Subject: Robot arm for our hire welding cells

Hello,

We build arc welding cells and hire them out to small fabricators. For these we need a floor-mounted, six-axis arc welding robot arm, 400 a year. It will get hard use. Each hirer's operators are new to it, cables get torn on clamps and fixtures, and sooner or later somebody runs the torch into the work. The arm must notice when that happens.

It has to carry 5 kg at the tool flange, torch included, and reach 1441 mm from its first axis to the wrist centre. The wrist must bear 35 N m about the fourth and fifth axes and 15 N m about the sixth. The base should turn at least 135° each way. We want 200°/s from the three main axes and 300°/s from the wrist axes, and the wire must return to the same spot within ±0.1 mm.

The arm carries its own wire feeder and a standard 300 mm spool, which pulls with 160 N when full. Our torch cable is 25 mm thick. The cell's floor plate has four M16 threads on a 320 mm square. The base and its sockets have 600 mm front to back and 450 mm across. Our lifting gear allows 220 kg for the arm with its welding gear and a part-used spool.

Our cabinet holds the servo drives. It runs on single-phase 220 V and has 2 kW for the arm. Protection should be IP50.

We aim to pay no more than €11,000 per arm with its welding gear, without the cabinet. We understand that you have sheet metal work, turning, milling, grinding, welding and painting in house, and that you buy forgings, mouldings, castings, extrusions, gear cutting, heat treatment and plating from outside.

Could you send us a proposal?

Regards,
Purchasing, cell hire

The designer's answer:

**What the reach asks of the shoulder**

The second axis stands 220 mm in front of the first, the lower arm is 600 mm between centres, and the wrist centre lies 575 mm along and 235 mm above the elbow. Stretched out, that is 220 + 600 + √(575² + 235²) = 1441 mm.

The shoulder's worst case is this pose, held still. With estimated masses for lower arm, elbow, feeder, forearm and wrist, and the payload's centre 150 mm in front of the flange, J2 holds (18×0.27 + 17×0.68 + 4.5×0.50 + 8×1.07 + 4×1.32 + 5×1.59) × 9.81 ≈ 397 N m. A 1500 W motor on a 121:1 cycloidal reducer gives 412 N m, the reducer's rated torque.

That thin margin settles the arm's material. The lower arm casting is about 9 kg in aluminium. In iron it would be 15 kg heavier, add 40 N m and overload J2. All links beyond the shoulder are therefore A356. The shoulder does not carry base and turret, so they are grey iron, which is cheaper.

**Keeping the torch cable off the fixtures**

A cable slung over the arm is the simplest layout, and it is what hirers tear off. Here it runs from the feeder behind the elbow, through a 50 mm bore on the J4 axis, between the two prongs of the forearm, and through a 28 mm bore in J6. A rotary union at the torch spares it J6's twist.

Each bore pushes a motor aside. A hollow reducer with a 50 mm hole would be sized by its hole and not by 35 N m, and the price aim rules that out. J4 and J6 instead have small strain wave sets beside the bore, each driving a hollow gear through a 45:72 spur pair. The sets are bought without bearings, because the hollow output needs its own crossed roller bearing anyway.

**A fork for the wrist**

A single prong would be lighter, but one narrow ball bearing cannot hold a tilting moment. Two prongs put bearings 77 mm apart, so 35 N m loads each with 35/0.077 = 455 N. The weaker is rated 4.9 kN.

A J5 motor on its own axis would stand about 100 mm outside the prong. It lies in the forearm's hump instead and drives a 100:1 strain wave set through a 9 mm toothed belt. At peak the belt pulls 1.7 N m / 11.5 mm = 148 N.

**Torque and speed, axis by axis**

| Axis | Motor | Ratio | Rated torque |
|---|---|---|---|
| J1 | 1200 W | 120.9 | 390 N m |
| J2 | 1500 W | 121 | 412 N m |
| J3 | 550 W | 121 | 167 N m |
| J4 | 200 W | 80 | 40 N m |
| J5 | 150 W | 104.2 | 40 N m |
| J6 | 100 W | 80 | 17 N m |

J1 carries no weight in rotation, only inertia. J3 holds about 123 N m in the stretched pose. The main motors stop at 4500 rpm, which allows 222°/s. Of the wrist axes, J5 runs closest to its limit: 337.5°/s is 56.25 rpm, and × 104.2 makes 5860 of 6000 rpm.

The smallest spur teeth are J6's. There 15 N m and the 8 N m of its anti-play springs give 639 N at a 36 mm pitch radius. On module 1 teeth 10 mm wide, with a form factor of 0.4, that is 639/(10 × 1 × 0.4) = 160 MPa, or 375 at the drive's peak. Case-hardened 16MnCr5 endures about 430 MPa.

**Play that would show at the wire**

The spur pairs of J4 and J6 come after their reducers, so their play reaches the wire undivided. J4's 0.08 mm at a 54 mm pitch radius becomes 0.08 × 654/54 ≈ 1 mm at the nozzle with the wrist bent square. Grinding and setting each pair would cost assembly time on every arm. Each pinion is a scissor gear instead: springs turn a narrow second gear against the wheel's other flanks. With a full 5 kg on the flange, wrist and payload weigh (4 × 0.10 + 5 × 0.37) × 9.81 = 22 N m about J4. Springs of six coils would give 80 N each, hold 17 N m and let the play open. With four coils of the same 1.2 mm wire they fit the same pockets and give 130 N each. That is 6 × 130 N × 22 mm × 1.6 = 27 N m, which leaves room for the guessed masses. A hard jolt can still open the play.

**The harness and the turning base**

A J1 motor on the axis would block the middle of the base. It stands 99 mm off centre on the turret and drives a hollow reducer. Motor power, signals, gas and three welding cables rise through a 40 mm tube and fill about a third of it. Clamps at both ends keep the twist in the tube.

The connector box sits behind the drum. At the side, the base would be 188 + 303 = 491 mm across, over the 450 allowed.

A keyed steel block under the turret meets polyurethane buffers 2° beyond ±135°. At 222°/s the stretched arm, with about 60 kg m², brings ½ × 60 × 3.87² ≈ 450 J. Rotor and gears add about ½ × 0.0013 × 471² ≈ 140 J, and the motor's push 1100 N m × 0.24 ≈ 260 J, which makes 850 J. By estimate, a buffer 30 mm thick, pressed to half at 60 kN, takes only 400 J. It would allow ±150°, but the lug between the buffers has no width to spare, so thicker ones take up some of the turn. At the 135° asked they are 68 mm thick in the middle, and with 98 cm³ instead of 44 they take about 890 J at the same force. They are wedges, whose ends lie parallel when pressed. The margin is thin for estimates and leaves out turret and full spool. Their inertia has to be added before release, and the buffers widened if need be. The first arm will be run into both stops.

The harness runs inside the lower arm. J2 and J3 have reducers and motors on their axes, so it passes those joints in short loops of conduit.

**When the torch hits something**

A sprung breakaway mount would push the nozzle further out, and each reseating could eat into the 0.1 mm. The torch is clamped rigidly, and a shock switch on its handle trips at 20 g. The drives' torque watch has to catch a slow push.

The wire is live back to the spool. The feeder therefore stands on a plastic foot, the wire's eye has a nylon bush, and the torch handle is phenolic laminate.

**Making 400 a year**

Six links are sand castings, machined at their seats. Die-casting tools would not pay at this number, and weldments could not give the curved, cored hollows cheaply. The castings need draft of 1 to 1.5°, 3 mm of stock on machined faces and openings for the cores. Lids, spool stand, guide arm and feeder shelf are laser-cut, and bent where needed, without tools of their own. Most rings, tubes and shafts are turned. Motors, reducers, bearings, seals, belt, feeder, union and conduits are bought.

The spool stand is 8 mm steel plate. A full spool bends it with 160 N × 113 mm = 18 N m. Across its two 9 mm screw holes the section modulus is 54 × 8²/6 = 576 mm³, so the stress is 31 MPa. If J1's swing adds the spool's weight sideways, 285 mm above the holes, it is (18 + 46) N m / 576 mm³ = 111 MPa. S235 yields at 235 MPa.

**Building and servicing it**

The turret gets its reducer and stop first, then goes onto the base, whose carrier screws enter from below. J1's motor, the shoulder drive, lower arm, elbow, forearm and wrist follow. The J4 and J6 drives are cartridges built on the bench and screwed in whole. Covers, spool stand, feeder and torch come last. The belt is reached under one cover with seven screws. Paired marks at five joints and a key slot at J1 let a replaced motor find zero again.

**Check against the brief**

- Payload 5 kg: to be tested. J2 holds 397 of 412 N m on estimated masses, and the cables on the arm and the elbow loop's guard may use up all the rest. The sum must be redone with both before release; past 412 N m, J2 needs a larger reducer.
- Reach: met, 1441 mm.
- Wrist torques: met, 40, 40 and 17 N m.
- Base turn: met, ±135°.
- Speeds: met, 222 and 337.5°/s for 200 and 300.
- Return within ±0.1 mm: to be tested, with the torch alone and with a full 5 kg, whose 22 N m J4's springs outweigh with 27 N m.
- Noticing a crash: to be tested, slow pushes above all.
- Cables safe from clamps and fixtures: missed at the conduit loops of shoulder and elbow and behind the J4 tube, see below.
- Full spool, 160 N: met, 111 of 235 MPa in the stand.
- Torch cable of 25 mm: met in the bores, the tightest being 28 mm with a 26 mm bush; missed at the ends of J5's travel, see below.
- Floor plate: met, four M16 on 320 mm; about 521 by 376 mm with sockets, of 600 by 450.
- Mass: met on an estimate of 185 of 220 kg; the first arm will be weighed.
- 2 kW supply: to be tested. The motors add up to 3.7 kW and must not all work at full load together. The fastest cycle's load has to be worked out, and the drives set to cap it.
- IP50: missed at the forearm's root, otherwise to be tested. Joints have lip seals and O-rings or, at J5, sealed bearings, and lids are bedded on gasket. But the forearm's root is open, 64 mm wide, round the torch cable and on to the J5 motor; it needs a cover, and the J4 tube behind it a seal round the cable.
- Price: not costed against the €11,000; quotes are needed first. Bare strain wave sets, sand castings and laser-cut sheet parts serve it.

Weak spots, all still open:
- J5 turns from 110° up to 140° down on the bare arm. The torch cable comes taut at about 60° up and bends tightly far down, so J5's software limit in the cell is 55° up. The lower one will be set on the first arm, where the cable reaches its maker's least bend radius. The buyer must say whether that range is enough; if not, the cable has to be longer.
- The conduit loops at shoulder and elbow can still be snagged. A torn one bares motor and welding leads, so each needs a sheet aluminium guard, whose room through the joint's travel has to be worked out.
- Behind the J4 tube the leads of J5 and J6 lie bare for about 100 mm, which the elbow's guard must cover too. The wire's hose to the feeder isn't in the model yet.
- The harness is one piece. That saves connectors, but one damaged lead means drawing out a long run. Whether plugs at the elbow are worth their price is still to be asked.

The model that follows still has bare loops. I won't release it for building until both have their guards.

design.py (build123d, millimetres) builds the pieces and their assembly, and ends with product, the parts list, where each made piece names the folder of its shop programs. Its other words: bodies: what moves as one, the first standing still; joins: how the copies of a body hold; joints: a tree, each at 0 in the pose drawn; couples: gears, screws, belts and cables; cables: drawn only; order: each copy with the way it comes from, and how far; show: about six seconds of the product at work; stands: false if it is held, hung or bolted down; mounted: what a wall, door or bench holds; part_of: the larger machine; yearly: how many are made in a year; spec: the ratings, loads, sizes and flows of such a product; drives: what moves each axis; tools: tool points with their payload; unit: two parts of one bought reducer or screw. Part 1 of 5:

FILE: design.py
import math
from collections import namedtuple
from functools import cache

from build123d import *


# ---------------------------------------------------------------- axes
SHOULDER_X, SHOULDER_Z = 220, 462  # J2 from J1 and from the floor
ARM_L = 600  # J2 to J3
ELBOW_RISE = 235  # J3 to the J4 line
FORE_L = 575  # along J4 to the wrist centre
FLANGE_X = 215  # wrist centre to the tool flange
LEAN, RISE, DIP = 20.5, 27, 16
J2_NOW, J3_NOW, J5_NOW = -90 - LEAN, 180 + LEAN - RISE, RISE + DIP
DRAFT = 1.5
RINGS = 12  # steps between the sections of a lofted side

# Links are drawn in side view: x along the link, y above it, z toward the lower arm's side.
SIDE = Location(Plane.XZ)
SHOULDER = SIDE * Pos(SHOULDER_X, SHOULDER_Z)
ARM = SHOULDER * Rot(0, 0, 90 + LEAN)
ELBOW = ARM * Pos(ARM_L, 0) * Rot(0, 0, RISE - 90 - LEAN)
FORE = ELBOW * Pos(0, ELBOW_RISE)
WRIST = FORE * Pos(FORE_L, 0) * Rot(0, 0, -J5_NOW)
ALONG, FLIP = Rot(0, 90, 0), Rot(0, 180, 0)  # z turned to +x; z turned over

# ---------------------------------------------------------------- standard sizes
PITCH = {3: 0.5, 4: 0.7, 5: 0.8, 6: 1, 8: 1.25, 10: 1.5, 12: 1.75, 14: 2, 16: 2, 36: 1.5, 50: 3}
CLEAR = {3: 3.4, 4: 4.5, 5: 5.5, 6: 6.6, 8: 9, 10: 11, 12: 13.5, 14: 15.5, 16: 18}  # ISO 273
HEAD = {3: 5.5, 4: 7, 5: 8.5, 6: 10, 8: 13, 10: 16, 12: 18, 14: 21, 16: 24}  # ISO 4762
KEY = {3: 2.5, 4: 3, 5: 4, 6: 5, 8: 6, 10: 8, 12: 10, 14: 12, 16: 14}
LEAD = 0.8  # lead-in chamfer of seats
BREAK, LIP = 0.4, 1  # off the edges that a hand meets: cut ones on pieces too large for the tumbler, and cast ones
EDGE, SEAL_LEAD = (0.5, 0.5), (1.4, 4)  # chamfers of turned pieces, across and along: a plain one, and one that passes a seal's lip
PLAY = 0.04  # off the diameter of a spigot in an H7 seat
SNUG, TIGHT = 0.01, 0.02  # off a pilot that centres gearing; on a seat that is pressed
CIRCLED = 0.02  # the middle of H7, on a seat that is too large for the boring head: it is finished with a compensated cutter, and gauged
STOCK = 3  # on cast faces that are machined
CLAMP_GAP = 0.2  # under a bearing's ring, so that its screws clamp even a bearing that is 0.1 narrow
CORD, SQUEEZED, CORNER = 2, 1.5, 2.8  # O-rings: their cord, the depth of a groove, a chamfer that takes one
WASHER = {10: (10.5, 20, 2), 14: (15, 28, 2.5), 16: (17, 30, 3), 3: (3.2, 12, 1), 5: (5.3, 15, 1.2)}  # ISO 7089; M3 and M5 are wide ones
# A reducer's spigot centres it, so its dowel is a diamond pin, pressed into the casting with its lands across the radius
DOWEL_D, DOWEL_L, DOWEL_DEPTH, DOWEL_LAND, DOWEL_FLANK = 6, 16, 10, 1, 30
UP = (Align.CENTER, Align.CENTER, Align.MIN)
DOWN = (Align.CENTER, Align.CENTER, Align.MAX)

# A pattern of holes: the frame of the face that they start from (z out of the metal), their places, size and depth, and a fine pitch.
Holes = namedtuple("Holes", "face points d depth fine", defaults=[0])
# A bored seat: the frame of its mouth, diameter, depth and chamfer.
Seat = namedtuple("Seat", "face d depth lead", defaults=[LEAD])
# The outer edge of a machined face: its frame and its outline.
Rim = namedtuple("Rim", "face outline")


def pitch_of(holes):
    return holes.fine or PITCH[holes.d]


def polar(r, angle, about=(0, 0)):
    return about[0] + r * math.cos(math.radians(angle)), about[1] + r * math.sin(math.radians(angle))


def circle_of(pcd, count, start=0, about=(0, 0)):
    return [polar(pcd / 2, start + 360 * k / count, about) for k in range(count)]


def corners(dx, dy, about=(0, 0)):
    return [(about[0] + i * dx / 2, about[1] + j * dy / 2) for i in (-1, 1) for j in (-1, 1)]


def places(holes, above=0):
    return [holes.face * Pos(x, y, above) for x, y in holes.points]


def shape(points):
    """A face through corners (x, y) or (x, y, radius)."""
    face = Face(Wire.make_polygon([p[:2] for p in points]))
    for x, y, radius in (p for p in points if len(p) > 2 and p[2]):
        face = face.fillet_2d(radius, [face.vertices().sort_by_distance((x, y, 0))[0]])
    return face if face.normal_at().Z > 0 else -face


def oblong(x0, y0, x1, y1, radius=0):
    return shape([(x0, y0, radius), (x1, y0, radius), (x1, y1, radius), (x0, y1, radius)])


def lobes(a, ra, b, rb, hollow=(0, 0)):
    """Two circles joined by tangents; hollow gives the left and the right one a concave radius."""
    a, b = Vector(*a), Vector(*b)
    span, way = (b - a).length, (b - a).normalized()
    sides = []
    for sign, big in zip((1, -1), hollow):
        across = way.rotate(Axis.Z, 90 * sign)
        if big:
            along = (span**2 + (big + ra) ** 2 - (big + rb) ** 2) / (2 * span)
            centre = a + way * along + across * math.sqrt((big + ra) ** 2 - along**2)
            p, q = a + (centre - a).normalized() * ra, b + (centre - b).normalized() * rb
            sides.append(Edge.make_three_point_arc(p, centre + ((p + q) / 2 - centre).normalized() * big, q))
        else:
            out = way * ((ra - rb) / span) + across * math.sqrt(1 - ((ra - rb) / span) ** 2)
            sides.append(Edge.make_line(a + out * ra, b + out * rb))
    ends = [Edge.make_three_point_arc(sides[0] @ t, tip, sides[1] @ t) for t, tip in ((0, a - way * ra), (1, b + way * rb))]
    face = Face(Wire(sides + ends))
    return face if face.normal_at().Z > 0 else -face


def spun(profile):
    """A profile of (r, z) or (r, z, radius), revolved about z."""
    return Solid.revolve(Plane.XZ * shape(profile), 360, Axis.Z)


def prism(face, z0, z1):
    return Solid.extrude(Pos(0, 0, z0) * face, (0, 0, z1 - z0))


def slab(face, low, high, edge=0, draft=DRAFT):
    """A face on the parting (z = 0), drawn to both sides with draft, its outer edges rounded."""
    halves = []
    for reach in (z for z in (low, high) if z):
        half = prism(face, 0, reach)
        walls = [f for f in half.faces() if f.bounding_box().size.Z > 0.1]
        half = half.draft(walls, Plane(origin=(0, 0, 0), z_dir=(0, 0, reach)), draft)
        halves.append(half.fillet(edge, half.faces().sort_by(Axis.Z)[-(reach > 0)].edges()) if edge else half)
    return halves[0].fuse(halves[1]) if halves[1:] else halves[0]


def pillow(rows, mid, faces, walls, far_rows=None):
    """A flowing body. Each row is a point of the outline on the parting (z = mid) and the point of the flat face that it
    rounds off to. faces: each side's height, as (z at x = 0, slope); walls: the share of it that is drafted wall;
    far_rows: the second side's rows, if its face differs."""
    run = [0]
    for a, b in zip(rows, rows[1:] + rows[:1]):
        run.append(run[-1] + math.dist(a[:2], b[:2]) / 2 + math.dist(a[2:], b[2:]) / 2)

    def ring(half, inward, up, height, slope):
        spots = [(x + (u - x) * inward, y + (v - y) * inward) for x, y, u, v in half]
        return Wire([Edge.make_spline([Vector(x, y, mid + (height + slope * x - mid) * up) for x, y in spots], periodic=True, parameters=run)])

    halves, edge = [], sum(math.dist(r[:2], r[2:]) for r in rows) / len(rows)
    for (height, slope), wall, half in zip(faces, walls, (rows, far_rows or rows)):
        turns = [math.radians(t) for t in range(81)]
        side = [(0, 0)] + [(wall / 4 + (1 - wall / 4) * (1 - math.cos(t)) / (1 - math.cos(turns[-1])), wall + (1 - wall) * math.sin(t) / math.sin(turns[-1])) for t in turns]
        section = Wire.make_polygon([(u * edge, v * abs(height - mid)) for u, v in side], close=False)
        steps = [section @ (k / RINGS) for k in range(RINGS + 1)]
        halves.append(Solid.make_loft([ring(half, p.X / edge, p.Y / abs(height - mid), height, slope) for p in steps]))
    return halves[0].fuse(halves[1])


def inside(rows, wall):
    """The rows of a pillow's hollow."""
    ways = [(Vector(*c[:2]) - Vector(*a[:2])).normalized().rotate(Axis.Z, 90) * wall for a, c in zip(rows[-1:] + rows, rows[1:] + rows[:1])]
    return [(x + way.X, y + way.Y, u + way.X / 2, v + way.Y / 2) for (x, y, u, v), way in zip(rows, ways)]


def round_rows(about, outer, inner, angles):
    return [(*polar(outer, a, about), *polar(inner, a, about)) for a in angles]


def tunnel(rows):
    """A loft along x through rounded sections (x, y0, y1, z0, z1, radius)."""
    return Solid.make_loft([(Plane.YZ.offset(x) * oblong(y0, z0, y1, z1, r)).outer_wire() for x, y0, y1, z0, z1, r in rows])


def sink(tool, holes):
    with Locations(*places(holes)):
        add(tool, mode=Mode.SUBTRACT)


def tapped(*patterns):
    """Threads at their major diameter, each with three pitches of tap drill below."""
    for h in patterns:
        core, end = (h.d - pitch_of(h)) / 2, -h.depth - 3 * pitch_of(h)
        sink(spun([(0, 0), (h.d / 2, 0), (h.d / 2, -h.depth), (core, -h.depth), (core, end), (0, end - 0.36 * core * (h.d < 25))]), h)


def drilled(*patterns):
    for h in patterns:
        sink(prism(Face(Wire.make_circle(h.d / 2)), -h.depth, 0), h)


def blind(*patterns, reamed=False):
    """Holes that end in the drill's point; a reamed one is drilled 0.2 under and 0.6 deeper."""
    for h in patterns:
        r, end = h.d / 2 - 0.1 * reamed, -h.depth - 0.6 * reamed
        sink(spun([(0, 1), (h.d / 2, 1), *[(h.d / 2, -h.depth), (r, -h.depth)] * reamed, (r, end), (0, end - 0.6 * r)]), h)


def countersunk(h):
    """For ISO 10642 heads; h.d is the screw's size."""
    r, head = CLEAR[h.d] / 2, 1.12 * h.d + 0.1
    sink(spun([(0, 1), (head + 1, 1), (r, r - head), (r, -h.depth), (0, -h.depth)]), h)


def bored(*seats):
    for s in seats:
        r = s.d / 2
        sink(spun([(0, 0), (r + s.lead, 0), (r, -s.lead), (r, -s.depth), (0, -s.depth)]), Holes(s.face, [(0, 0)], s.d, s.depth))


def faced(frame, face, height=8):
    """Takes the stock off a cast face."""
    add(frame * prism(face, 0, height), mode=Mode.SUBTRACT)


def broken(*rims):
    """Chamfers the edge along each rim."""
    for rim in rims:
        blank = prism(Face(rim.outline.outer_wire().offset_2d(BREAK, Kind.INTERSECTION)), -5, BREAK)
        add(rim.face * (blank - blank.chamfer(3 * BREAK, None, blank.faces().sort_by(Axis.Z)[-1].edges())), mode=Mode.SUBTRACT)


def disc(d, about=(0, 0)):
    return Pos(*about) * Face(Wire.make_circle(d / 2))


def clear_of(holes, face, depth):
    """The clearance holes that belong to a pattern of threads."""
    return Holes(face, holes.points, CLEAR[holes.d], depth)


def dowel_hole(face, at):
    return Holes(face, [at], DOWEL_D, DOWEL_DEPTH)


def dowel_place(hole):
    """The mouth of a dowel's hole, with x pointing away from the joint's axis."""
    (x, y), = hole.points
    return hole.face * Pos(x, y) * Rot(0, 0, math.degrees(math.atan2(y, x)))


def zero_mark(face):
    """A dot beside a joint's seam. With the two dots in line the motor's turn is found again, and its encoder gives the rest."""
    return Holes(face, [(0, 0)], 3, 2)


# ---------------------------------------------------------------- bought drives, with catalogue sizes
Servo = namedtuple("Servo", "side corner length flange pilot spigot pcd screw shaft reach key")
SERVO_L = Servo(130, 170, 180, 12, 110, 5, 145, 8, 22, 55, 6)  # J1 and J2
SERVO_M = Servo(80, 106, 135, 8, 70, 3, 90, 6, 19, 35, 6)  # J3
SERVO_SM = Servo(55, 74, 108, 7, 40, 2.5, 63, 5, 9, 17, 3)  # J4, with the short shaft
SERVO_S = Servo(40, 54, 116, 5, 30, 2.5, 46, 4, 8, 25, 3)  # J5
SERVO_XS = SERVO_S._replace(length=105)  # J6
# RV reducers: the flange seats on z = 0, the body lies below it, the carrier's face above.
RV = namedtuple("RV", "od flange pcd count screw body depth out_z out_d bore bolt dowel bolts")
RV_J1 = RV(222, 24, 204, 8, 10, 182, 28, 50, 170, 48, 10, (70, 0), circle_of(140, 9, 20))
RV_J2 = RV(190, 20, 175, 16, 8, 160, 41, 35, 135, 36, 14, (0, -48), [(s * u, v) for s in (-1, 1) for u, v in ((42, -28), (45, 0), (42, 28))])
RV_J3 = RV(145, 16, 135, 12, 6, 124, 32, 33, 105, 26, 10, (0, -38), [(s * u, v) for s in (-1, 1) for u, v in ((28, -20), (31, 0), (28, 20))])
RV_GROOVE_Z, INPUT_WEB = -14, 12  # the O-ring on the body; the wall under an input gear's end screw
# Strain wave component sets, which have no bearing: the circular spline seats on z = 0, the cup reaches on to its boss at depth,
# and the wave generator's hub back to hub_l. They are ordered with the boss drilled for its screws and the hub keyed.
Wave = namedtuple("Wave", "od width pcd count cup depth boss boss_t bore out_pcd out_count out_screw hub hub_l")
WAVE_20 = Wave(70, 7.5, 62, 12, 50.8, 21.3, 32, 4.3, 16, 24, 8, 4, 20.9, 12.2)  # J4
WAVE_J5 = WAVE_20._replace(out_screw=5)
WAVE_17 = Wave(60, 6.5, 54, 12, 43.2, 21.4, 27.2, 3.6, 11, 19, 6, 4, 18.8, 11.1)  # J6
CUP_ROOM, CUP_WASHER_T = 1.2, 2  # on the diameter of a cup; the washer ring on its boss
Gear = namedtuple("Gear", "module teeth width thinned")  # thinned: what each tooth lacks on the pitch circle
J1_PINION, J1_WHEEL = Gear(2, 21, 14, 0.06), Gear(2, 78, 12, 0.06)
J4_PINION, J4_WHEEL = Gear(1.5, 45, 13, 0.04), Gear(1.5, 72, 18, 0.04)
J6_PINION, J6_WHEEL = Gear(1, 45, 10, 0.04), Gear(1, 72, 15, 0.04)
# These two pairs follow their reducers, so each pinion is a scissor gear: springs turn a narrow lash gear against the other flanks of
# the wheel, with 27 N m at J4 and 8 at J6, which is more than wrist and payload weigh there. A pin keeps its teeth near those of the pinion.
LASH_W, LASH_STUB, LASH_PIN_R, LASH_PIN_OUT = 5, 12, 14, 3.5
LASH_PIN_D, LASH_PIN_L, LASH_PIN_WALL, LASH_PIN_SLOT = 3, 10, 0.6, 0.36  # ISO 8752
Spring = namedtuple("Spring", "wire outer coils free fitted")
LASH_SPRING, SPRING_POCKET = Spring(1.2, 6, 4, 15.8, 13), (8.6, 3.1, 1.6)  # 130 N; width, depth and corner of its pockets
J1_OFFSET, J4_OFFSET, J6_OFFSET = [a.module * (a.teeth + b.teeth) / 2 for a, b in ((J1_PINION, J1_WHEEL), (J4_PINION, J4_WHEEL), (J6_PINION, J6_WHEEL))]
# J4 and J6 each have a cartridge that is built on the bench: motor, motor plate, circular spline and a steel adapter, in whose
# crossed roller bearing the pinion runs. The adapter has a pilot in the housing, and axial screws draw it onto a bored shoulder.
# plate: the motor plate's diameter; skirt: its end, from the circular spline's seat; pilot, shoulder: the adapter's, the latter from that seat
Cartridge = namedtuple("Cartridge", "servo wave bearing pinion plate skirt pilot shoulder springs spring_r")
J4_CARTRIDGE = Cartridge(SERVO_SM, WAVE_20, (30, 55, 10), J4_PINION, 75, -3.5, 76, 24, 6, 22)
J6_CARTRIDGE = Cartridge(SERVO_XS, WAVE_17, (25, 41, 8), J6_PINION, 62.9, 2.5, 48, 6, 3, 13)
BEARING_GAP, BEARING_LIP = 1.5, 1.5  # from the cup to the bearing; beyond it
JOURNAL_FIT = 0.012  # m5 on a pinion: with the pressed outer ring it takes up the bearing's clearance and leaves a light preload
BELT_PITCH, BELT_TEETH, BELT_W, MOTOR_TEETH, INPUT_TEETH = 3, 135, 9, 24, 25  # HTD 3M
BELT_SPAN = BELT_PITCH * (BELT_TEETH - (MOTOR_TEETH + INPUT_TEETH) / 2) / 2


def teeth_start(cartridge):
    """From the cup's boss to the pinion's teeth."""
    return BEARING_GAP + cartridge.bearing[2] + BEARING_LIP + 0.7


def cartridge_reach(cartridge):
    """From the motor's face to the pinion's teeth."""
    return cartridge.servo.reach + cartridge.wave.depth + teeth_start(cartridge)


# ---------------------------------------------------------------- base
FOOT, FOOT_T, FOOT_R, FOOT_RELIEF, ANCHORS, ANCHOR_PAD = 376, 24, 28, 170, 320, 26
DRUM_R, DRUM_H, DRUM_WALL = 187, 224, 7
J1_SEAT_Z, J1_DECK_Z = 190, 170  # the reducer stands on a ribbed deck
BOX_X, BOX_W, BOX_H, BOX_DRAFT = -281, 222, 215, 1
LUG_X, LUG_W, ZERO_KEY = 218, 50, 5  # J1 is at zero where a key in the lug's slot enters the groove in the turret's rim
ZERO_SLOT = Pos(DRUM_R + 1, 0, DRUM_H - 8)
J1_SEAT = Seat(Pos(0, 0, J1_SEAT_Z + 4), RV_J1.out_d + CIRCLED, 4)
J1_TUBE_SEAT = Seat(Pos(0, 0, J1_DECK_Z) * FLIP, RV_J1.bore, J1_SEAT_Z - J1_DECK_Z)
J1_RING_SEAT = Seat(Pos(0, 0, J1_SEAT_Z), RV_J1.bore, 4, CORNER)  # one O-ring seals carrier, deck and tube
ANCHOR_HOLES = Holes(Pos(0, 0, ANCHOR_PAD), corners(ANCHORS, ANCHORS), CLEAR[16], ANCHOR_PAD)
FOOT_DOWELS = Holes(FLIP, [(-120, 165), (-120, -165)], 10, 14)
FOOT_LAND, LEVEL_PADS = 122, Holes(Pos(0, 0, FOOT_T + 0.5), [(132, -171), (132, 171)], 22, 0)
J1_BOLTS = Holes(J1_TUBE_SEAT.face, RV_J1.bolts, CLEAR[RV_J1.bolt], J1_TUBE_SEAT.depth)
J1_CARRIER_DOWEL = dowel_hole(J1_RING_SEAT.face, (-RV_J1.dowel[0], RV_J1.dowel[1]))
J1_TUBE_TAPS = Holes(J1_TUBE_SEAT.face, circle_of(64, 3), 4, 10)
BOX_LID_TAPS = Holes(Pos(0, 0, BOX_H), [(-271, -92), (-271, 0), (-271, 92), (-205, -102), (-205, 102)], 4, 10)
PANEL = Pos(BOX_X, 0, FOOT_T) * Rot(0, BOX_DRAFT, 0) * Pos(0, 0, 94) * Rot(0, -90, 0) * Rot(0, 0, -90)  # the rear face, seen from behind
PANEL_TAPS = Holes(PANEL, corners(196, 160) + [(0, 80), (0, -80)], 4, 7)
HARNESS_WAY = (-50, -60, 50, 30, 14)  # from the box into the drum, seen from behind
# What goes up the J1 tube: diameter; y, z in the base's clamp; x, y in the tube; the height of its bend; y, z in the turret's clamp
Trunk = namedtuple("Trunk", "d base tube top turret")
POWER, SIGNAL, GAS = Trunk(14, (-34, 90), (7, -6), 337, (-6, 312)), Trunk(11, (34, 90), (8, 8), 335, (10, 312)), Trunk(6, (-20, 133), (-1, -15), 321, (-21, 300))
WELDING = [Trunk(8, (6 + 10 * k, 102), (2 * abs(k) - 10, 9 * k), 323, (11 * k, 298)) for k in (-1, 0, 1)]
HARNESS = [POWER, SIGNAL, GAS, *WELDING]
GAS_TAP = Holes(Pos(-254, -BOX_W / 2, FOOT_T) * Rot(90 - BOX_DRAFT, 0, 0), [(0, 109)], 14, 10)
DRAINS = Holes(Pos(0, 0, J1_DECK_Z + 16), [polar(135, way * a) for a in (50, 120, 165) for way in (1, -1)], 9, 8)  # of the well
EARTH_TAP = Holes(Pos(-DRUM_R - 4, 0, 166) * Rot(0, -90, 0), [(0, 0)], 5, 9)  # on a pad in the box
# The J1 stop is a steel block under the turret. Two degrees past each end of the range it meets a buffer, which a lug in the well backs.
# The buffer is a wedge, whose ends lie parallel when it is pressed to half its thickness.
J1_RANGE, STOP_R, STOP, BUFFER = 135, 146, (52, 35, 50), (42, 35)  # the buffer's width and height
BUFFER_ENDS = (28, -47.5), (180 - J1_RANGE - 2, -STOP[1] / 2)  # on the lug, and toward the stop: the angle of a line from the axis, and how far beside it the end lies
BUFFERS = [Pos(0, 0, J1_DECK_Z + 18), Pos(0, 0, J1_DECK_Z + 18 + BUFFER[1]) * Rot(180, 0, 0)]  # the second is turned over


def buffer_end(end, along, way=1):
    """A point of a buffer's end; way -1 gives that of the second buffer."""
    angle, across = end
    x, y = polar(along, angle, polar(across, angle + 90))
    return x, way * y

# ---------------------------------------------------------------- turret
DECK_R, DECK_LOW, DECK_TOP = 190, 226, 288
J1_FLANGE_Z = J1_SEAT_Z + RV_J1.out_z
J1_MOTOR_Z = 325
CHEST_X0, CHEST_X1, CHEST_NEAR, CHEST_FAR, CHEST_TOP = -228, -100, -140, 128, 330  # the cable box
CHEST_CUT = [(CHEST_X0, -55), (-135, CHEST_NEAR)]  # its slanted side
CHEST_SIDES = [(CHEST_X1, CHEST_NEAR), *CHEST_CUT[::-1], (CHEST_X0 - 1, 0), (CHEST_X0 - 1 + CHEST_FAR * math.tan(math.radians(1)), CHEST_FAR), (CHEST_X1, CHEST_FAR)]  # its outer walls
CHEST_SLANT = math.degrees(math.atan2(CHEST_CUT[1][1] - CHEST_CUT[0][1], CHEST_CUT[1][0] - CHEST_CUT[0][0]))
HATCH = Pos(*[(a + b) / 2 for a, b in zip(*CHEST_CUT)], 278) * Rot(0, 0, CHEST_SLANT) * Rot(90, 0, 0)
BARREL_R, J2_SEAT_Z, J2_MOTOR_Z, BARREL_END = 107, 60, -38, -80
J1_CASE_SEAT = Seat(Pos(0, 0, J1_FLANGE_Z) * FLIP, RV_J1.body + CIRCLED + 0.01, RV_J1.depth + 1)  # H7 is wider above 180
J1_BEARING, J1_BEARING_Z, J1_SEAL = (60, 78, 10), 285, (45, 62, 8)  # the centre gear's upper bearing, and the seal on the guard tube
J1_BEARING_SEAT = Seat(Pos(0, 0, J1_BEARING_Z) * FLIP, J1_BEARING[1], J1_BEARING[2])
J1_RELIEF = Holes(J1_BEARING_SEAT.face * Pos(0, 0, -J1_BEARING_SEAT.depth), [(0, 0)], 73, 1)
J1_SEAL_SEAT = Seat(J1_RELIEF.face * Pos(0, 0, -J1_RELIEF.depth), J1_SEAL[1], J1_SEAL[2])
J1_CASE_TAPS = Holes(J1_CASE_SEAT.face, circle_of(RV_J1.pcd, RV_J1.count, 22.5), RV_J1.screw, 19)
J1_CASE_DOWEL = dowel_hole(J1_CASE_SEAT.face, (RV_J1.pcd / 2, 0))
J1_MOTOR = Pos(0, J1_OFFSET, J1_MOTOR_Z)
J1_MOTOR_SEAT = Seat(J1_MOTOR, SERVO_L.pilot + CIRCLED, 8, CORNER)
J1_MOTOR_TAPS = Holes(J1_MOTOR, circle_of(SERVO_L.pcd, 4, 45), SERVO_L.screw, 16)
J2_CASE_SEAT = Seat(SHOULDER * Pos(0, 0, J2_SEAT_Z), RV_J2.body + CIRCLED, RV_J2.depth + 2)
J2_CASE_TAPS = Holes(J2_CASE_SEAT.face, circle_of(RV_J2.pcd, RV_J2.count, 11.25), RV_J2.screw, 18)
J2_CASE_DOWEL = dowel_hole(J2_CASE_SEAT.face, (RV_J2.pcd / 2, 0))
J2_MOTOR = SHOULDER * Pos(0, 0, J2_MOTOR_Z) * FLIP
J2_MOTOR_SEAT = Seat(J2_MOTOR, SERVO_L.pilot + CIRCLED, 16, CORNER)
J2_MOTOR_TAPS = Holes(J2_MOTOR, circle_of(SERVO_L.pcd, 4, 45), SERVO_L.screw, 16)
CHEST_LID_TAPS = Holes(Pos(0, 0, CHEST_TOP), [(-218, -54), (-218, 35), (-218, 118), (-133, -130), (-109, 118), (-109, 35)], 4, 10)
HATCH_TAPS = Holes(HATCH, corners(100, 80), 4, 8)
STAND = Pos(0, CHEST_FAR, 0) * Rot(-90, 0, 0) * Rot(0, 0, 180)  # the box's far face, seen from that side
STAND_TAPS = Holes(STAND, corners(46, 50, (187, 280)), 8, 16.5)
J1_STOP_TAPS = Holes(J1_CASE_SEAT.face * Pos(STOP_R, 0), [(-12.5, 0), (12.5, 0)], 12, 20)
STOP_SLOT = oblong(-38, -STOP[1] / 2 - 0.05, 37, STOP[1] / 2 + 0.05, 10.5)  # keys the stop
ZERO_GROOVE = Holes(Pos(DECK_R + 0.5, 0, DECK_LOW) * FLIP, [(0, 0)], ZERO_KEY, 18)
TURRET_MARK = zero_mark(SHOULDER * Pos(BARREL_R - 0.3, 0, J2_SEAT_Z - 5) * ALONG)
DECK_PLUG_TAPS = Holes(Pos(0, 0, DECK_TOP - 1), [polar(158, 250), polar(158, 290)], 16, 7, 1.5)
RIM_PAD_TAPS = Holes(SIDE * Pos(0, 0, DECK_R + 4), [(6, 258), (6, 278)], 6, 9)
J2_PAD_TAPS = Holes(SHOULDER * Pos(0, 0, 59), [polar(124, 258)], 8, 10)
NOTCH_Y, NOTCH_Z = (-130, -57), 291  # where the conduits leave the box
CONDUIT_Z, DECK_CONDUITS = 310, [(-109, 34), (-74.5, 28)]  # y, diameter: corrugated conduits NW 29 and NW 23
DUCT_MOUTH, DUCT_PORT = (-45, 292, 22, 322, 10), (138, 318)  # the duct's mouth in the box (y, z, y, z, corner), and its port in the pedestal
# Power, brake and encoder leads of J2, then of J1: diameter and angle, on a circle in the conduit and on a wider one in the duct's far end
DECK_LEADS, DECK_RING, INSERT_RING = [(8, 8), (5, -54), (6, -106), (8, 188), (5, 126), (6, 74)], 6.5, 9.4
J2_EAR_R, J2_EAR_ANGLE = 104, -27
J2_EAR = polar(J2_EAR_R, J2_EAR_ANGLE)
J2_EAR_TAP = Holes(SHOULDER * Pos(0, 0, BARREL_END - 2) * FLIP, [(-J2_EAR[0], J2_EAR[1])], 8, 10, 1)
J2_DRAIN_WAY = J2_EAR_TAP._replace(d=7, depth=58)  # meets a cast gallery from the reducer's room
J1_GREASE_TAP = Holes(Pos(0, 0, DECK_TOP + 4), [(40, -66), (-40, -66)], 10, 7, 1)  # inlet and outlet
CHEST_TAPS = Holes(Pos(0, 0, DECK_TOP + 1), [(-128, -42), (-128, 94), (-160, -64), (-160, 64)], 10, 9, 1)  # hold it for milling, and are plugged

# ---------------------------------------------------------------- lower arm
ARM_BACK, ARM_MID, ARM_FACE = 62, 84, (156, -0.06)
J2_OUT_Z, J2_FLOOR, J3_SEAT_Z, J3_FLOOR = J2_SEAT_Z + RV_J2.out_z, 117, 34, 92
J3_OUT_Z = J3_SEAT_Z + RV_J3.out_z
J2_CLOCK, J3_CLOCK = 81, 87  # where the reducers' screw groups lie on the arm
ARM_ROWS = (
    round_rows((0, 0), BARREL_R, 84, range(100, 281, 30))
    + [(52, -94, 42, -72), (98, -73, 90, -48), (153, -57, 150, -27), (228, -46, 228, -14), (313, -43, 313, -13), (384, -46, 384, -17), (450, -52, 450, -24), (505, -58, 505, -35), (555, -66, 557, -50)]
    + round_rows((ARM_L, 0), 71, 59, range(-90, 91, 30))
    + [(555, 65, 557, 52), (500, 59, 500, 40), (424, 68, 424, 43), (344, 79, 344, 52), (263, 88, 263, 60), (167, 98, 167, 68), (100, 103, 100, 74), (42, 107, 40, 81)]
)
ARM_HOLLOW = [(62, -34, 52, 104, 138, 14), (112, -50, 82, 100, 140, 18), (180, -40, 84, 76, 136, 24), (240, -35, 78, 70, 133, 25), (300, -33, 72, 70, 130, 26), (420, -39, 58, 70, 123, 24), (490, -44, 48, 71, 118, 21), (538, -28, 34, 84, 114, 13)]
J2_POCKET, J3_POCKET = ((0, 0), 70, (62, 12), 26), ((ARM_L, 0), 51, (538, 7), 21)  # at their floors
ARM_PADS = [(143, 21, 80, 24), (459, 11, 72, 24)]
J2_RECESS = Seat(Pos(0, 0, ARM_BACK) * FLIP, RV_J2.od + 4, 29)
J2_OUT_SEAT = Seat(Pos(0, 0, ARM_BACK + J2_RECESS.depth) * FLIP, RV_J2.out_d + CIRCLED, J2_OUT_Z - ARM_BACK - J2_RECESS.depth)
J3_OUT_SEAT = Seat(Pos(ARM_L, 0, ARM_BACK) * FLIP, RV_J3.out_d + CIRCLED, J3_OUT_Z - ARM_BACK)
J2_BOLTS = Holes(Pos(0, 0, J2_FLOOR) * Rot(0, 0, J2_CLOCK), RV_J2.bolts, CLEAR[RV_J2.bolt], J2_FLOOR - J2_OUT_Z)
J3_BOLTS = Holes(Pos(ARM_L, 0, J3_FLOOR) * Rot(0, 0, J3_CLOCK), RV_J3.bolts, CLEAR[RV_J3.bolt], J3_FLOOR - J3_OUT_Z)
ARM_DOWELS = [dowel_hole(Pos(x, 0, z) * Rot(0, 0, clock) * FLIP, rv.dowel) for x, z, clock, rv in ((0, J2_OUT_Z, J2_CLOCK, RV_J2), (ARM_L, J3_OUT_Z, J3_CLOCK, RV_J3))]
J3_MARK_ANGLE, J5_MARK_ANGLE = 30, 40
ARM_MARKS = [zero_mark(Pos(x, 0, ARM_BACK + 5) * Rot(0, 0, angle) * Pos(r, 0) * ALONG) for x, angle, r in ((0, -90, BARREL_R - 1.4), (ARM_L, J3_MARK_ANGLE - 90, 67.6))]
PLUG_BOSS, J2_BOSS = 28, 130
ARM_GREASE_TAPS = [Holes(h.face * Pos(0, 0, 2), [(0, 0)], 10, 11, 1) for h in (J2_BOLTS, J3_BOLTS)]
ARM_GREASE_WAYS = [h._replace(d=9, depth=24) for h in ARM_GREASE_TAPS]
ARM_REBATES = [Holes(Pos(x, 0, z) * FLIP, [(0, 0)], d, SQUEEZED) for x, z, d in ((0, J2_OUT_Z, 58), (ARM_L, J3_OUT_Z, 46))]  # O-rings inside the screws
ARM_PAD_TAPS = [Holes(Pos(x, y, ARM_FACE[0] + ARM_FACE[1] * x + 3), [(0, -26), (0, 0), (0, 26)], 5, 6) for x, y, _, _ in ARM_PADS]
ARM_VENTS = [Holes(h.face, h.points[::2], 4.2, h.face.position.Z - ARM_BACK) for h in ARM_PAD_TAPS]  # the outer tap drills go through
HOLDER = Pos(552, 7, J3_FLOOR) * Rot(0, 0, 14)  # the conduit's end fitting
HOLDER_FOOT = Pos(6, -3) * Rot(0, 0, -20)
HOLDER_TAPS = Holes(HOLDER * HOLDER_FOOT, [(0, -23.5), (0, 23.5)], 5, 10)
CLIP = Pos(54, 7, J2_FLOOR) * Rot(0, 0, 4)  # holds the conduit where it enters the arm
CLIP_TAP = Holes(CLIP, [(-3, -26)], 6, 10)

# ---------------------------------------------------------------- elbow
ELBOW_W, ELBOW_REAR, J4_R, J4_REAR, J4_FACE = 58, -36, 83, 130, 238
J4_DRIVE_Y = ELBOW_RISE - J4_OFFSET
ELBOW_ROWS = (
    round_rows((0, 0), 90, 79, range(140, 321, 30))
    + [(92, -26, 75, -20), (108, 16, 84, 24), (140, 62, 116, 78), (185, 109, 162, 126), (222, 146, 198, 160), (230, 170, 204, 174), (208, 190, 192, 181), (160, 193, 156, 183), (100, 193, 100, 182), (40, 193, 40, 184)]
    + [(-10, 193, -8, 186), (-33, 192, -27, 185), (-40.5, 178, -33, 173), (-41, 140, -33, 140), (-41, 105, -33, 104), (-47, 82, -38, 76)]
)
ELBOW_KEEL = [(92, 108, 156, 50, 18), (130, 112, 198, 60, 25), (168, 122, 232, 69, 28), (206, 132, 236, 76, 28)]  # y, x0, x1, half width, radius
GEAR_CHAMBER = [(110, 146, 166, 42, 9), (140, 146, 194, 55, 20), (168, 146, 195, 62, 14), (204, 146, 193, 68, 14)]  # likewise
J3_RECESS = Seat(Pos(0, 0, ELBOW_W), RV_J3.od + 3, ELBOW_W - J3_SEAT_Z)
J3_CASE_SEAT = Seat(Pos(0, 0, J3_SEAT_Z), RV_J3.body + CIRCLED, RV_J3.depth + 2)
J3_CASE_TAPS = Holes(J3_CASE_SEAT.face, circle_of(RV_J3.pcd, RV_J3.count, 15), RV_J3.screw, 16)
J3_CASE_DOWEL = dowel_hole(J3_CASE_SEAT.face, (RV_J3.pcd / 2, 0))
J3_MOTOR = Pos(0, 0, -40) * FLIP
J3_MOTOR_SEAT = Seat(J3_MOTOR, SERVO_M.pilot, 16, 0.3)
J3_RING, J3_GROOVE = (74, 1.5), (75.5, 2, 1.15)  # the pilot is short, so its O-ring lies in the face: bore, cord; middle, width, depth
J3_MOTOR_TAPS = Holes(J3_MOTOR, circle_of(SERVO_M.pcd, 4, 45), SERVO_M.screw, 16)
J3_MOTOR_HOLES = J3_MOTOR_TAPS._replace(d=5, depth=24)  # go through for the fixture; the motor's screws are set with thread sealant
J3_DRAIN_TAP = Holes(Rot(0, 0, 190) * Pos(89.5, 0, -20) * ALONG, [(0, 0)], 8, 11, 1)
J3_PAD_TAPS = Holes(Pos(0, 0, ELBOW_W + 2), [polar(97, 86), polar(97, 47)], 6, 9)
J4_RING_SEAT = Seat(Pos(J4_FACE, ELBOW_RISE) * ALONG, 150, 18 + CLAMP_GAP)
J4_BEARING = (80, 120, 16)
J4_BEARING_X = J4_FACE - 18 - J4_BEARING[2]
J4_BEARING_SEAT = Seat(Pos(J4_FACE - J4_RING_SEAT.depth, ELBOW_RISE) * ALONG, J4_BEARING[1], J4_BEARING[2] - CLAMP_GAP, CORNER - CLAMP_GAP)
J4_GEAR_WAY = Holes(Pos(J4_BEARING_X, ELBOW_RISE) * ALONG, [(0, 0)], 114, 12)
J4_RING_TAPS = Holes(J4_BEARING_SEAT.face, circle_of(135, 8, 22.5), 5, 12)
J4_VENTS = J4_RING_TAPS._replace(points=J4_RING_TAPS.points[0:4:3], d=4.2, depth=34)  # two tap drills go through
J4_VENT_TAPS = Holes(Pos(J4_REAR, ELBOW_RISE) * ALONG * FLIP, J4_VENTS.points, 6, 12)
J4_TUBE_SEAT = Seat(Pos(J4_REAR - 1, ELBOW_RISE) * Rot(0, -90, 0), 82, 8)
J4_TUBE_WAY = Holes(J4_TUBE_SEAT.face, [(0, 0)], 81, 20)  # bored, as the tube's seal goes in through it
J4_DRIVE_X = 100  # the motor's face
J4_DRIVE = Pos(J4_DRIVE_X, J4_DRIVE_Y) * ALONG
J4_SPLINE = J4_DRIVE * Pos(0, 0, SERVO_SM.reach)
J4_EARS, J4_EAR_Z, J4_WALL, J4_GROOVE_Z = (74, 7), (3, 10), (11.5, 29), 18.5  # the adapter's flange and its corner; along it: flange, housing wall, O-ring
J4_BORES = [Holes(J4_SPLINE * FLIP, [(0, 0)], d, depth) for d, depth in ((72, J4_WALL[1] + 1), (J4_CARTRIDGE.pilot, J4_CARTRIDGE.shoulder))]
J4_DRIVE_TAPS = Holes(J4_SPLINE * Pos(0, 0, J4_WALL[0]) * FLIP, corners(62, 62), 6, J4_WALL[1] - J4_WALL[0])
J4_WINDOW = 80  # the cartridge's cored way in
J4_GEAR_X = J4_DRIVE_X + cartridge_reach(J4_CARTRIDGE)
ELBOW_BACK = Pos(ELBOW_REAR, 0) * Rot(0, -90, 0)
ELBOW_COVER_TAPS = Holes(ELBOW_BACK, corners(92, 44, (0, 156)), 4, 9)
SHELF_TAPS = Holes(ELBOW_BACK, [(-36, 96), (0, 96), (36, 96)], 6, 14)
ELBOW_GLAND = Holes(Pos(90, 138, ELBOW_W + 1), [(0, 0)], 36, 12)
J4_GREASE_TAP = Holes(Pos(167, ELBOW_RISE - 6, J4_R + 1), [(0, 0)], 10, 13, 1)
ELBOW_PORTS = [Holes(Pos(0, 115, -ELBOW_W - 1) * FLIP, [(0, 0)], 20, 12), Holes(Pos(66, 195, -33) * Rot(-90, 0, 0), [(0, 0)], 20, 13)]
ELBOW_TOP_TAPS = [Holes(Pos(x, y, way * 34) * Rot(0, 0, lean) * Rot(way * 3 - 90, 0, 0), [(0, 0)], 4, 7) for x, y, lean in ((-8, 191.8, -7), (112, 191, -2)) for way in (1, -1)]
J4_MARK_Y, J4_MARK_Z = -8, J4_R + 2
ELBOW_MARKS = [zero_mark(Pos(*polar(77.5, J3_MARK_ANGLE), ELBOW_W)), zero_mark(Pos(J4_FACE - 4, ELBOW_RISE + J4_MARK_Y, J4_MARK_Z))]
ELBOW_DOTS = [Holes(Pos(0, 0, ELBOW_W - 0.5), [(-6, 181), (120, 179)], 3, 3), Holes(Pos(176.7, 105.3, -23) * Rot(0, 0, -47) * ALONG, [(0, -5), (0, 5)], 3, 3)]

# ---------------------------------------------------------------- forearm
# Widths across the arm
FORE_ROOT, FORE_W, PRONG_IN, BAY_FLOOR, FAR_FLOOR, COVER_T, COVER_EDGE = J4_FACE + 1, 80, 40, 54, 48, 4, 1.5
BELT_SLOPE = 15.5
J5_MOTOR_AT = polar(BELT_SPAN, 180 - BELT_SLOPE, (FORE_L, 0))
FORE_ROWS = (
    [(267, -10, 284, 8), (274, -42, 288, -8), (292, -57, 298, -14), (310, -47, 310, -11), (328, -25, 326, -3), (360, -5, 356, 6), (407, -3, 408, 3), (488, -26, 490, -21), (530, -40, 532, -35)]
    + round_rows((FORE_L, 0), 52, 47, range(-100, 101, 40))
    + [(532, 50.5, 531, 45), (490, 60.5, 488, 55), (425, 87, 424, 81), (365, 103, 365, 92), (330, 108, 338, 92), (300, 97, 316, 84), (280, 66, 300, 62), (270, 28, 288, 34)]
)
FAR_LOBES = ((J5_MOTOR_AT[0], J5_MOTOR_AT[1] + 3), 38, (FORE_L, 4.5), 42.5)  # the far prong and its cover are the slimmer ones
FAR_EDGE = [(310, -5), (326, 6), (356, 15), (408, 10), (490, -14), (532, -27)] + [polar(FAR_LOBES[3], a, FAR_LOBES[2]) for a in range(-100, 101, 40)]
FAR_ROWS = FORE_ROWS[:3] + [row[:2] + edge for row, edge in zip(FORE_ROWS[3:], FAR_EDGE)] + FORE_ROWS[3 + len(FAR_EDGE):]
FORE_WALL, FORE_SIDES = 6.5, (0.72, 0.35)
CHANNEL_X = FORE_ROOT + 44
CHANNEL = [(335, -130), (335, -5), (CHANNEL_X, -5), (CHANNEL_X, 34, 10), (345, 30, 60), (392, 11, 60), (450, 10, 8), (451, 48, 30), (415, 150), (680, 150), (680, -130)]
J5_UP, COLLAR_ROOM = 110, 2.5  # at that end of J5 the wrist's collar lies in a relief of hump and prongs, all raw cast
J4_SPIGOT_X = J4_BEARING_X + J4_BEARING[2]
J4_BORE = 57
J4_NECK = Seat(Pos(J4_SPIGOT_X - 5, 0) * Rot(0, -90, 0), J4_BEARING[0] - PLAY, FORE_ROOT - J4_SPIGOT_X + 5)
J4_SHAFT_TAPS = Holes(J4_NECK.face, circle_of(68.5, 8, 22.5), 5, 14)
# The wrist runs in two ball bearings that are set against each other; the trunnion's collar is faced to suit, for 0.03 of preload.
# The near one sits on a steel sleeve round the reducer's cup, so the cup takes torque only.
J5_SPLINE_Z, J5_SLEEVE_T, J5_SLEEVE_D = 48, 2, 57
J5_OUT_Z = J5_SPLINE_Z - WAVE_J5.depth
J5_CASE_SEAT = Seat(Pos(FORE_L, 0, BAY_FLOOR), WAVE_J5.od, BAY_FLOOR - J5_SPLINE_Z + J5_SLEEVE_T)
J5_CASE_TAPS = Holes(Pos(FORE_L, 0, J5_SPLINE_Z - J5_SLEEVE_T) * Rot(0, 0, -BELT_SLOPE), circle_of(WAVE_J5.pcd, WAVE_J5.count), 3, 8)
J5_SLEEVE_WAY = J5_SLEEVE_D + 0.2
J5_NEAR_BEARING, J5_BEARING, J5_INPUT_BEARING, J5_PILOT_BEARING = (55, 72, 9), (40, 52, 7), (8, 19, 6), (5, 11, 5)
J5_BEARING_SEAT = Seat(Pos(FORE_L, 0, -FAR_FLOOR) * FLIP, J5_BEARING[1] + SNUG, FAR_FLOOR - PRONG_IN + 1, 0.5)
J5_RING_TAPS, J5_RING_T = Holes(J5_BEARING_SEAT.face, circle_of(59, 6), 3, J5_BEARING_SEAT.depth), 3
LOOP_Z = -66  # the middle of the J6 lead's coil
LOOP_CLIP = Pos(FORE_L - 58, 18, -PRONG_IN - FORE_WALL) * FLIP
LOOP_CLIP_TAP = Holes(LOOP_CLIP, [(0, -12)], 4, FORE_WALL + 1)
J5_MOTOR = Pos(*J5_MOTOR_AT, BAY_FLOOR) * Rot(0, 0, -BELT_SLOPE)
J5_PLATE_T = 5
J5_BEARING_WAY = Holes(Pos(FORE_L, 0, -FORE_W) * FLIP, [(0, 0)], 67, FORE_W - FAR_FLOOR)
J5_PLATE_TAPS = Holes(J5_MOTOR, [(36, -16), (36, 16), (58, 0)], 4, BAY_FLOOR - PRONG_IN + 1)
COVER_SCREWS = [polar(34, a, J5_MOTOR_AT) for a in (80, 168, 256)] + [polar(41.5, a, (FORE_L, 0)) for a in (78, -8, -102)] + [(489, -13.5)]
FAR_SCREWS = [polar(33, a, FAR_LOBES[0]) for a in (80, 168, 256)] + [polar(37.5, a, FAR_LOBES[2]) for a in (80, 8)] + [(531, -21.5), (470, -3.5)]
COVER_TAPS = [Holes(Pos(0, 0, FORE_W), COVER_SCREWS, 4, 9), Holes(Pos(0, 0, -FORE_W) * FLIP, [(-x, y) for x, y in FAR_SCREWS], 4, 9)]
FORE_MARKS = [zero_mark(Pos(FORE_ROOT + 4, J4_MARK_Y, J4_MARK_Z)), zero_mark(Pos(FORE_L, 0, PRONG_IN + 4) * Rot(0, 0, J5_MARK_ANGLE) * Pos(51.4, 0) * ALONG)]

# ---------------------------------------------------------------- wrist
WRIST_W, CHEEK_IN, CHEEK_OUT, WRIST_REAR, FORK_ROOF = 36.5, 21, 37, -20, 22
J6_R, J6_REAR, J6_HEAD_X, J6_FACE, J6_BARREL_R = 51, 122, 180, 189, 37.5
J6_BEARING = (50, 80, 13)
J6_BEARING_SEAT = Seat(Pos(J6_FACE, 0) * ALONG, J6_BEARING[1], 8, 0.4)
J6_SHOULDER = Holes(J6_BEARING_SEAT.face, [(0, 0)], 75, 16)
J6_BEARING_X = J6_FACE - J6_BEARING_SEAT.depth
J6_RING_TAPS = Holes(J6_BEARING_SEAT.face, circle_of(92, 12, 15), 4, 9)
J6_DRIVE_X, J6_TUNNEL, J6_COLLAR_R = 90, 66, 40
J6_DRIVE = Pos(J6_DRIVE_X, J6_OFFSET) * ALONG
J6_SPLINE = J6_DRIVE * Pos(0, 0, SERVO_XS.reach)
J6_PLATE_BORE, J6_GROOVE_Z, J6_WALL = 63, 10, 13  # round the motor plate; its O-ring; the wall that the cartridge is screwed to
J6_BORES = [Holes(J6_DRIVE * Pos(0, 0, -6) * FLIP, [(0, 0)], d, 6 + SERVO_XS.reach + J6_CARTRIDGE.shoulder + more) for d, more in ((J6_CARTRIDGE.pilot, J6_WALL + 1), (J6_PLATE_BORE, 0))]
J6_BENCH_SCREWS = [polar(WAVE_17.pcd / 2, a) for a in (-90, 0, 90)]  # hold the cartridge together; eight more go on into the housing, and the motor's plug hides the last place
J6_DRIVE_TAPS = Holes(J6_SPLINE * Pos(0, 0, J6_CARTRIDGE.shoulder) * FLIP, circle_of(WAVE_17.pcd, 4, 30) + circle_of(WAVE_17.pcd, 4, 60), 3, J6_WALL)
J6_COLLAR_TAPS = [Holes(J6_DRIVE * Rot(0, 0, 180 + a) * Pos(J6_COLLAR_R + 1, 0, 14) * ALONG, [(0, 0)], 4, 5) for a in (-24, 24)]  # for a user's cable clip
J6_VENT_TAP = Holes(Pos(80, J6_OFFSET - 4, WRIST_W), [(0, 0)], 4, 5)  # shows grease that has passed the O-ring
J6_GEAR_X = J6_DRIVE_X + cartridge_reach(J6_CARTRIDGE)
J6_TUBE_SEAL = Seat(Pos(J6_REAR + 12, 0) * ALONG, 45, 7)
CAP_LINE, CAP_SCREWS = Pos(WRIST_REAR + 6, J6_OFFSET) * ALONG, [(0, WRIST_W), (90, WRIST_W)]
WRIST_CAP_SEAT = Seat(Pos(WRIST_REAR, J6_OFFSET) * Rot(0, -90, 0), J6_TUNNEL + 1, 12)
CAP_FACE_D, CHEEK_R, CHEEK_BOSS = 74, 41, 17  # the rear face; the near cheek round its bearing, and its inside at the cup's screws
J5_NEAR_SEAT = Seat(Pos(0, 0, CHEEK_OUT), J5_NEAR_BEARING[1] - TIGHT, J5_NEAR_BEARING[2])
J5_RELIEF = Holes(J5_NEAR_SEAT.face, [(0, 0)], 67, CHEEK_OUT - J5_OUT_Z)
J5_CUP_RELIEF = (Pos(0, 0, J5_OUT_Z - 1), WAVE_J5.boss, 52)  # under the cup's floor: frame, from and to diameter
J5_OUT_SEAT = Seat(Pos(0, 0, J5_OUT_Z), WAVE_J5.bore - 2 * TIGHT, 6, 0.3)

J5_OUT_TAPS = Holes(J5_OUT_SEAT.face, circle_of(WAVE_J5.out_pcd, WAVE_J5.out_count), WAVE_J5.out_screw, J5_OUT_Z - CHEEK_BOSS)
TRUNNION_SEAT = Seat(Pos(0, 0, -CHEEK_OUT) * FLIP, 23, CHEEK_OUT - CHEEK_IN + 2)
TRUNNION_TAPS = Holes(TRUNNION_SEAT.face, circle_of(31, 4, 45), 3, 10)
J6_GREASE_TAP = Holes(Pos(162, 4, J6_R - 2), [(0, 0)], 8, 10, 1)
J6_OUTLET_TAP = Holes(Pos(J6_HEAD_X - 2, 60, 14) * ALONG, [(0, 0)], 8, 8, 1)
WRIST_MARK = zero_mark(Pos(*polar(57, J5_MARK_ANGLE), WRIST_W))

# ---------------------------------------------------------------- welding gear
CLAMP_X, CLAMP_L, CLAMP_W, CLAMP_LOW, CLAMP_TOP, HANDLE_D = 305, 52, 36, -27, 24, 24
BRACKET_T, BRACKET_TOP, RING_L, RING_FLAT = 12, -14, 18, -25
BRACKET_SLOT = BRACKET_T + 0.15  # takes the plate as rolled
TENON, TENON_L = 11.5, 8  # the bracket's foot and its slot in the ring are milled to a light drive fit, and the foot stops on the tool flange
NECK_D, NECK_WALL, NECK_START, NECK_CORNER, NECK_BEND, NECK_R, NECK_END = 16, 3, 287, 524, 31, 70, 41
NOZZLE = Pos(NECK_CORNER, 0) * Rot(0, 0, -NECK_BEND) * ALONG
TOOL = Pos(FLANGE_X, 0) * ALONG
TOOL_TAPS = Holes(TOOL, circle_of(52, 6), 4, 8)  # tool face: pilot 40 H7, six M4 and a dowel on 52
TOOL_DOWEL = Holes(TOOL, [polar(26, 90)], 4, 6)
BRACKET_TAPS = Holes(Pos(0, RING_FLAT) * Rot(90, 0, 0), [(FLANGE_X + 4.5, 0), (FLANGE_X + 13.5, 0)], 5, 11)
CLAMP_SCREWS = [(CLAMP_X + 13, 17), (CLAMP_X + 39, 17)]
CLAMP_FOOT_SCREWS = [(CLAMP_X + 11, -20.5), (CLAMP_X + 37, -20.5)]
CLAMP_SET_TAP = Holes(Pos(CLAMP_X + CLAMP_L / 2, 0, -CLAMP_W / 2) * FLIP, [(0, 0)], 5, 7)  # bears on a flat of the handle, and so clocks the neck
LUG_X_ON_NECK, LUG_L = 457, 20
LUG_SCREW = Holes(Pos(0, 0, 5), [(LUG_X_ON_NECK + LUG_L / 2, -16)], CLEAR[5], 5)
SHELF_T, SHELF_R, SHELF_Y, SHELF_W, SHELF_END, WIRE_Y = 5, 7.5, 122, 120, -232, 219
SHELF_FRONT = ELBOW_REAR - COVER_T
FEEDER_AT = (-172, 0)
FEEDER_BOLTS = Holes(Pos(0, SHELF_Y - SHELF_T) * Rot(90, 0, 0), corners(66, 60, FEEDER_AT), CLEAR[6], SHELF_T)
FEEDER_SCREWS = Holes(Pos(0, 0, 56), [(-250, 228), (-262, 196), (-205, 158), (-142, 165), (-136, 212), (-158, 232), (-205, 232)], CLEAR[4], 26)
STAND_T, SPOOL_AT, HUB_L = 8, (140, 590), 52
HUB = STAND * Pos(*SPOOL_AT, STAND_T)
HUB_TAPS = Holes(HUB * FLIP, circle_of(68, 3, 12), 6, 14)
GUARD_TAPS = Holes(HUB * Pos(0, 0, HUB_L), circle_of(72, 3, 48), 4, 10)
GUIDE = STAND * Pos(166, 425, STAND_T) * Rot(0, 0, 48)
GUIDE_T, GUIDE_L, GUIDE_W, GUIDE_TAB, GUIDE_EYE = 6, 322, 86, 165, (24, 68)
GUIDE_SLANT = ((GUIDE_W / 2, 16), (-32, GUIDE_TAB - 2 * GUIDE_T))  # the tab's slanted edge
EYE_BUSH_D, EYE_BUSH_T = 16, 3  # keeps the live wire and its fitting from the arm
PANEL_T, LID_T = 3, 2
Shell = namedtuple("Shell", "flange holes d screw")  # MIL-DTL-5015
SHELL_28, SHELL_36 = Shell(50.8, 39.7, 42, 3), Shell(63.5, 49.2, 54, 4)
SOCKETS = [((54, -28), SHELL_36), ((-6, -28), SHELL_28), ((-60, -28), SHELL_28)]  # power, welding current, signal
EARTH_AT, TOOTHED_T = (72, 32), 0.6  # toothed washers bear on spots that are masked from the paint
BOARD_AT, BOARD, BOARD_HOLES, STANDOFF_L = (0, 36), (96, 56, 1.6), corners(88, 48), 8
CELLS_AT = [(14, 9.5), (14, -9.5)]  # plus ends of two AA holders


# ================================================================ skins and hollows of the castings
@cache
def base_skin():
    lean = (DRUM_H + STOCK - FOOT_T) * math.tan(math.radians(1))
    with BuildPart() as skin:
        add(Pos(0, 0, FOOT_T) * slab(oblong(-FOOT / 2, -FOOT / 2, FOOT / 2, FOOT / 2, FOOT_R), -FOOT_T - STOCK, 0))
        for turn in (0, 90):  # it stands on its corners
            add(Rot(0, 0, turn) * SIDE * prism(shape([(-FOOT_RELIEF / 2 - 4, -5), (FOOT_RELIEF / 2 + 4, -5), (FOOT_RELIEF / 2, 2.5), (-FOOT_RELIEF / 2, 2.5)]), -FOOT, FOOT), mode=Mode.SUBTRACT)
        add(spun([(0, FOOT_T), (DRUM_R, FOOT_T), (DRUM_R - lean, DRUM_H + STOCK), (0, DRUM_H + STOCK)]))
        add(Pos(0, 0, FOOT_T) * slab(oblong(BOX_X, -BOX_W / 2, -100, BOX_W / 2, 8), 0, BOX_H + STOCK - FOOT_T, draft=BOX_DRAFT))
        add(Pos(0, 0, FOOT_T) * slab(oblong(-FOOT_LAND, 1 - FOOT / 2, LEVEL_PADS.points[0][0] + 2, FOOT / 2 - 1, 4), 0, 2, LIP))
        with Locations(*[(x, y, FOOT_T) for x, y in ANCHOR_HOLES.points]):
            Cone(22, 19, ANCHOR_PAD + 2 - FOOT_T, align=UP)
        add(SIDE * prism(shape([(170, 178), (LUG_X, 206, 6), (LUG_X - 0.5, DRUM_H + STOCK), (170, DRUM_H + STOCK)]), -LUG_W / 2, LUG_W / 2))
    return skin.part


@cache
def base_rooms():
    """Under the deck, the well above it, and the connector box."""
    inner = DRUM_R - DRUM_WALL
    with BuildPart() as under:
        add(spun([(0, -10), (inner - 1, -10), (inner - 5, J1_DECK_Z + 8, 8), (96, J1_DECK_Z + 8, 6), (88, J1_DECK_Z - STOCK, 4), (22, J1_DECK_Z - STOCK), (21, J1_SEAT_Z + 7), (0, J1_SEAT_Z + 7)]))
        for turn in range(30, 360, 60):
            add(Rot(0, 0, turn) * tunnel([(84, -4, 4, 158, 200, 3), (185, -4, 4, 95, 200, 3)]), mode=Mode.SUBTRACT)
    well = spun([(0, J1_SEAT_Z + 6), (94, J1_SEAT_Z + 6, 3), (100, J1_DECK_Z + 16, 4), (inner - 5, J1_DECK_Z + 16, 6), (inner - 3.5, DRUM_H + 10), (0, DRUM_H + 10)])
    flanks = [[buffer_end(BUFFER_ENDS[0], x, way) for x in (STOP_R - 28, STOP_R + 26)] for way in (1, -1)]
    well -= prism(shape([*flanks[0], (inner, 0), *flanks[1][::-1]]), J1_DECK_Z, DRUM_H - 1)  # the buffers' lug
    with BuildPart() as box:
        add(prism(oblong(BOX_X + 15, -BOX_W / 2 + 11, -140, BOX_W / 2 - 11, 8) - disc(2 * DRUM_R + 2), FOOT_T + 7, BOX_H - 16))
        add(prism(oblong(BOX_X + 16, -BOX_W / 2 + 15, -140, BOX_W / 2 - 15, 8) - disc(2 * DRUM_R + 22), BOX_H - 17, BOX_H + 30))  # the lid has a rim all round
        add(EARTH_TAP.face * prism(disc(20), -6, 0), mode=Mode.SUBTRACT)
        add(PANEL * prism(oblong(-88, -70, 88, 70, 10), -20, 20))
        add(PANEL * prism(oblong(*HARNESS_WAY), -125, -30))
    return under.part, well, box.part


@cache
def turret_skin():
    with BuildPart() as skin:
        add(spun([(0, DECK_LOW - 6), (DECK_R, DECK_LOW - 2), (DECK_R, DECK_TOP, 7), (0, DECK_TOP + 5)]))
        with BuildPart():  # cable box
            add(SIDE * slab(oblong(CHEST_X0 - 1, DECK_LOW - 5, CHEST_X1 + 1, CHEST_TOP + 5, 5), -CHEST_FAR, -CHEST_NEAR, draft=1))
            add(HATCH * prism(oblong(-150, -100, 150, 100), 0, 150), mode=Mode.SUBTRACT)
        add(SIDE * slab(shape([(-110, 280), (-110, 329), (-76, 331, 60), (92, 416, 120), (150, 460), (150, 280)]), -31, 54, 5))  # rib over the cable duct
        add(SIDE * slab(shape([(96, 275), (96, 400, 20), (SHOULDER_X, SHOULDER_Z), (275, 385), (226, 348, 60), (178, 318, 40), (174, 275)]), -74, 53, 8))  # pedestal
        add(SIDE * slab(oblong(-72, 275, 72, J1_MOTOR_Z + 6, 12), -J1_OFFSET - 70, 0, 10))  # seat of the J1 motor
        add(SHOULDER * spun([(0, J2_SEAT_Z + STOCK), (BARREL_R - 0.5, J2_SEAT_Z + STOCK), (BARREL_R + 1, 0), (BARREL_R - 1, BARREL_END, 5), (0, BARREL_END)]))
        add(SHOULDER * Pos(*J2_EAR) * slab(disc(24), BARREL_END - 2, 0, 2))
        add(SHOULDER * slab(shape([(*polar(112, 232), 4), (*polar(136, 234), 4), (*polar(140, 249), 90), (*polar(135, 263), 4), (*polar(112, 264), 4), (*polar(114, 248), 80)]), 0, 59))  # seat of a J2 stop
        add(SIDE * Pos(0, 0, DECK_R - 8) * slab(oblong(-18, 243, 26, 286, 7), 0, 12))  # seat of a J1 stop
        with Locations(*places(J1_GREASE_TAP)):
            Cone(13, 10, 3, align=DOWN)
    return skin.part
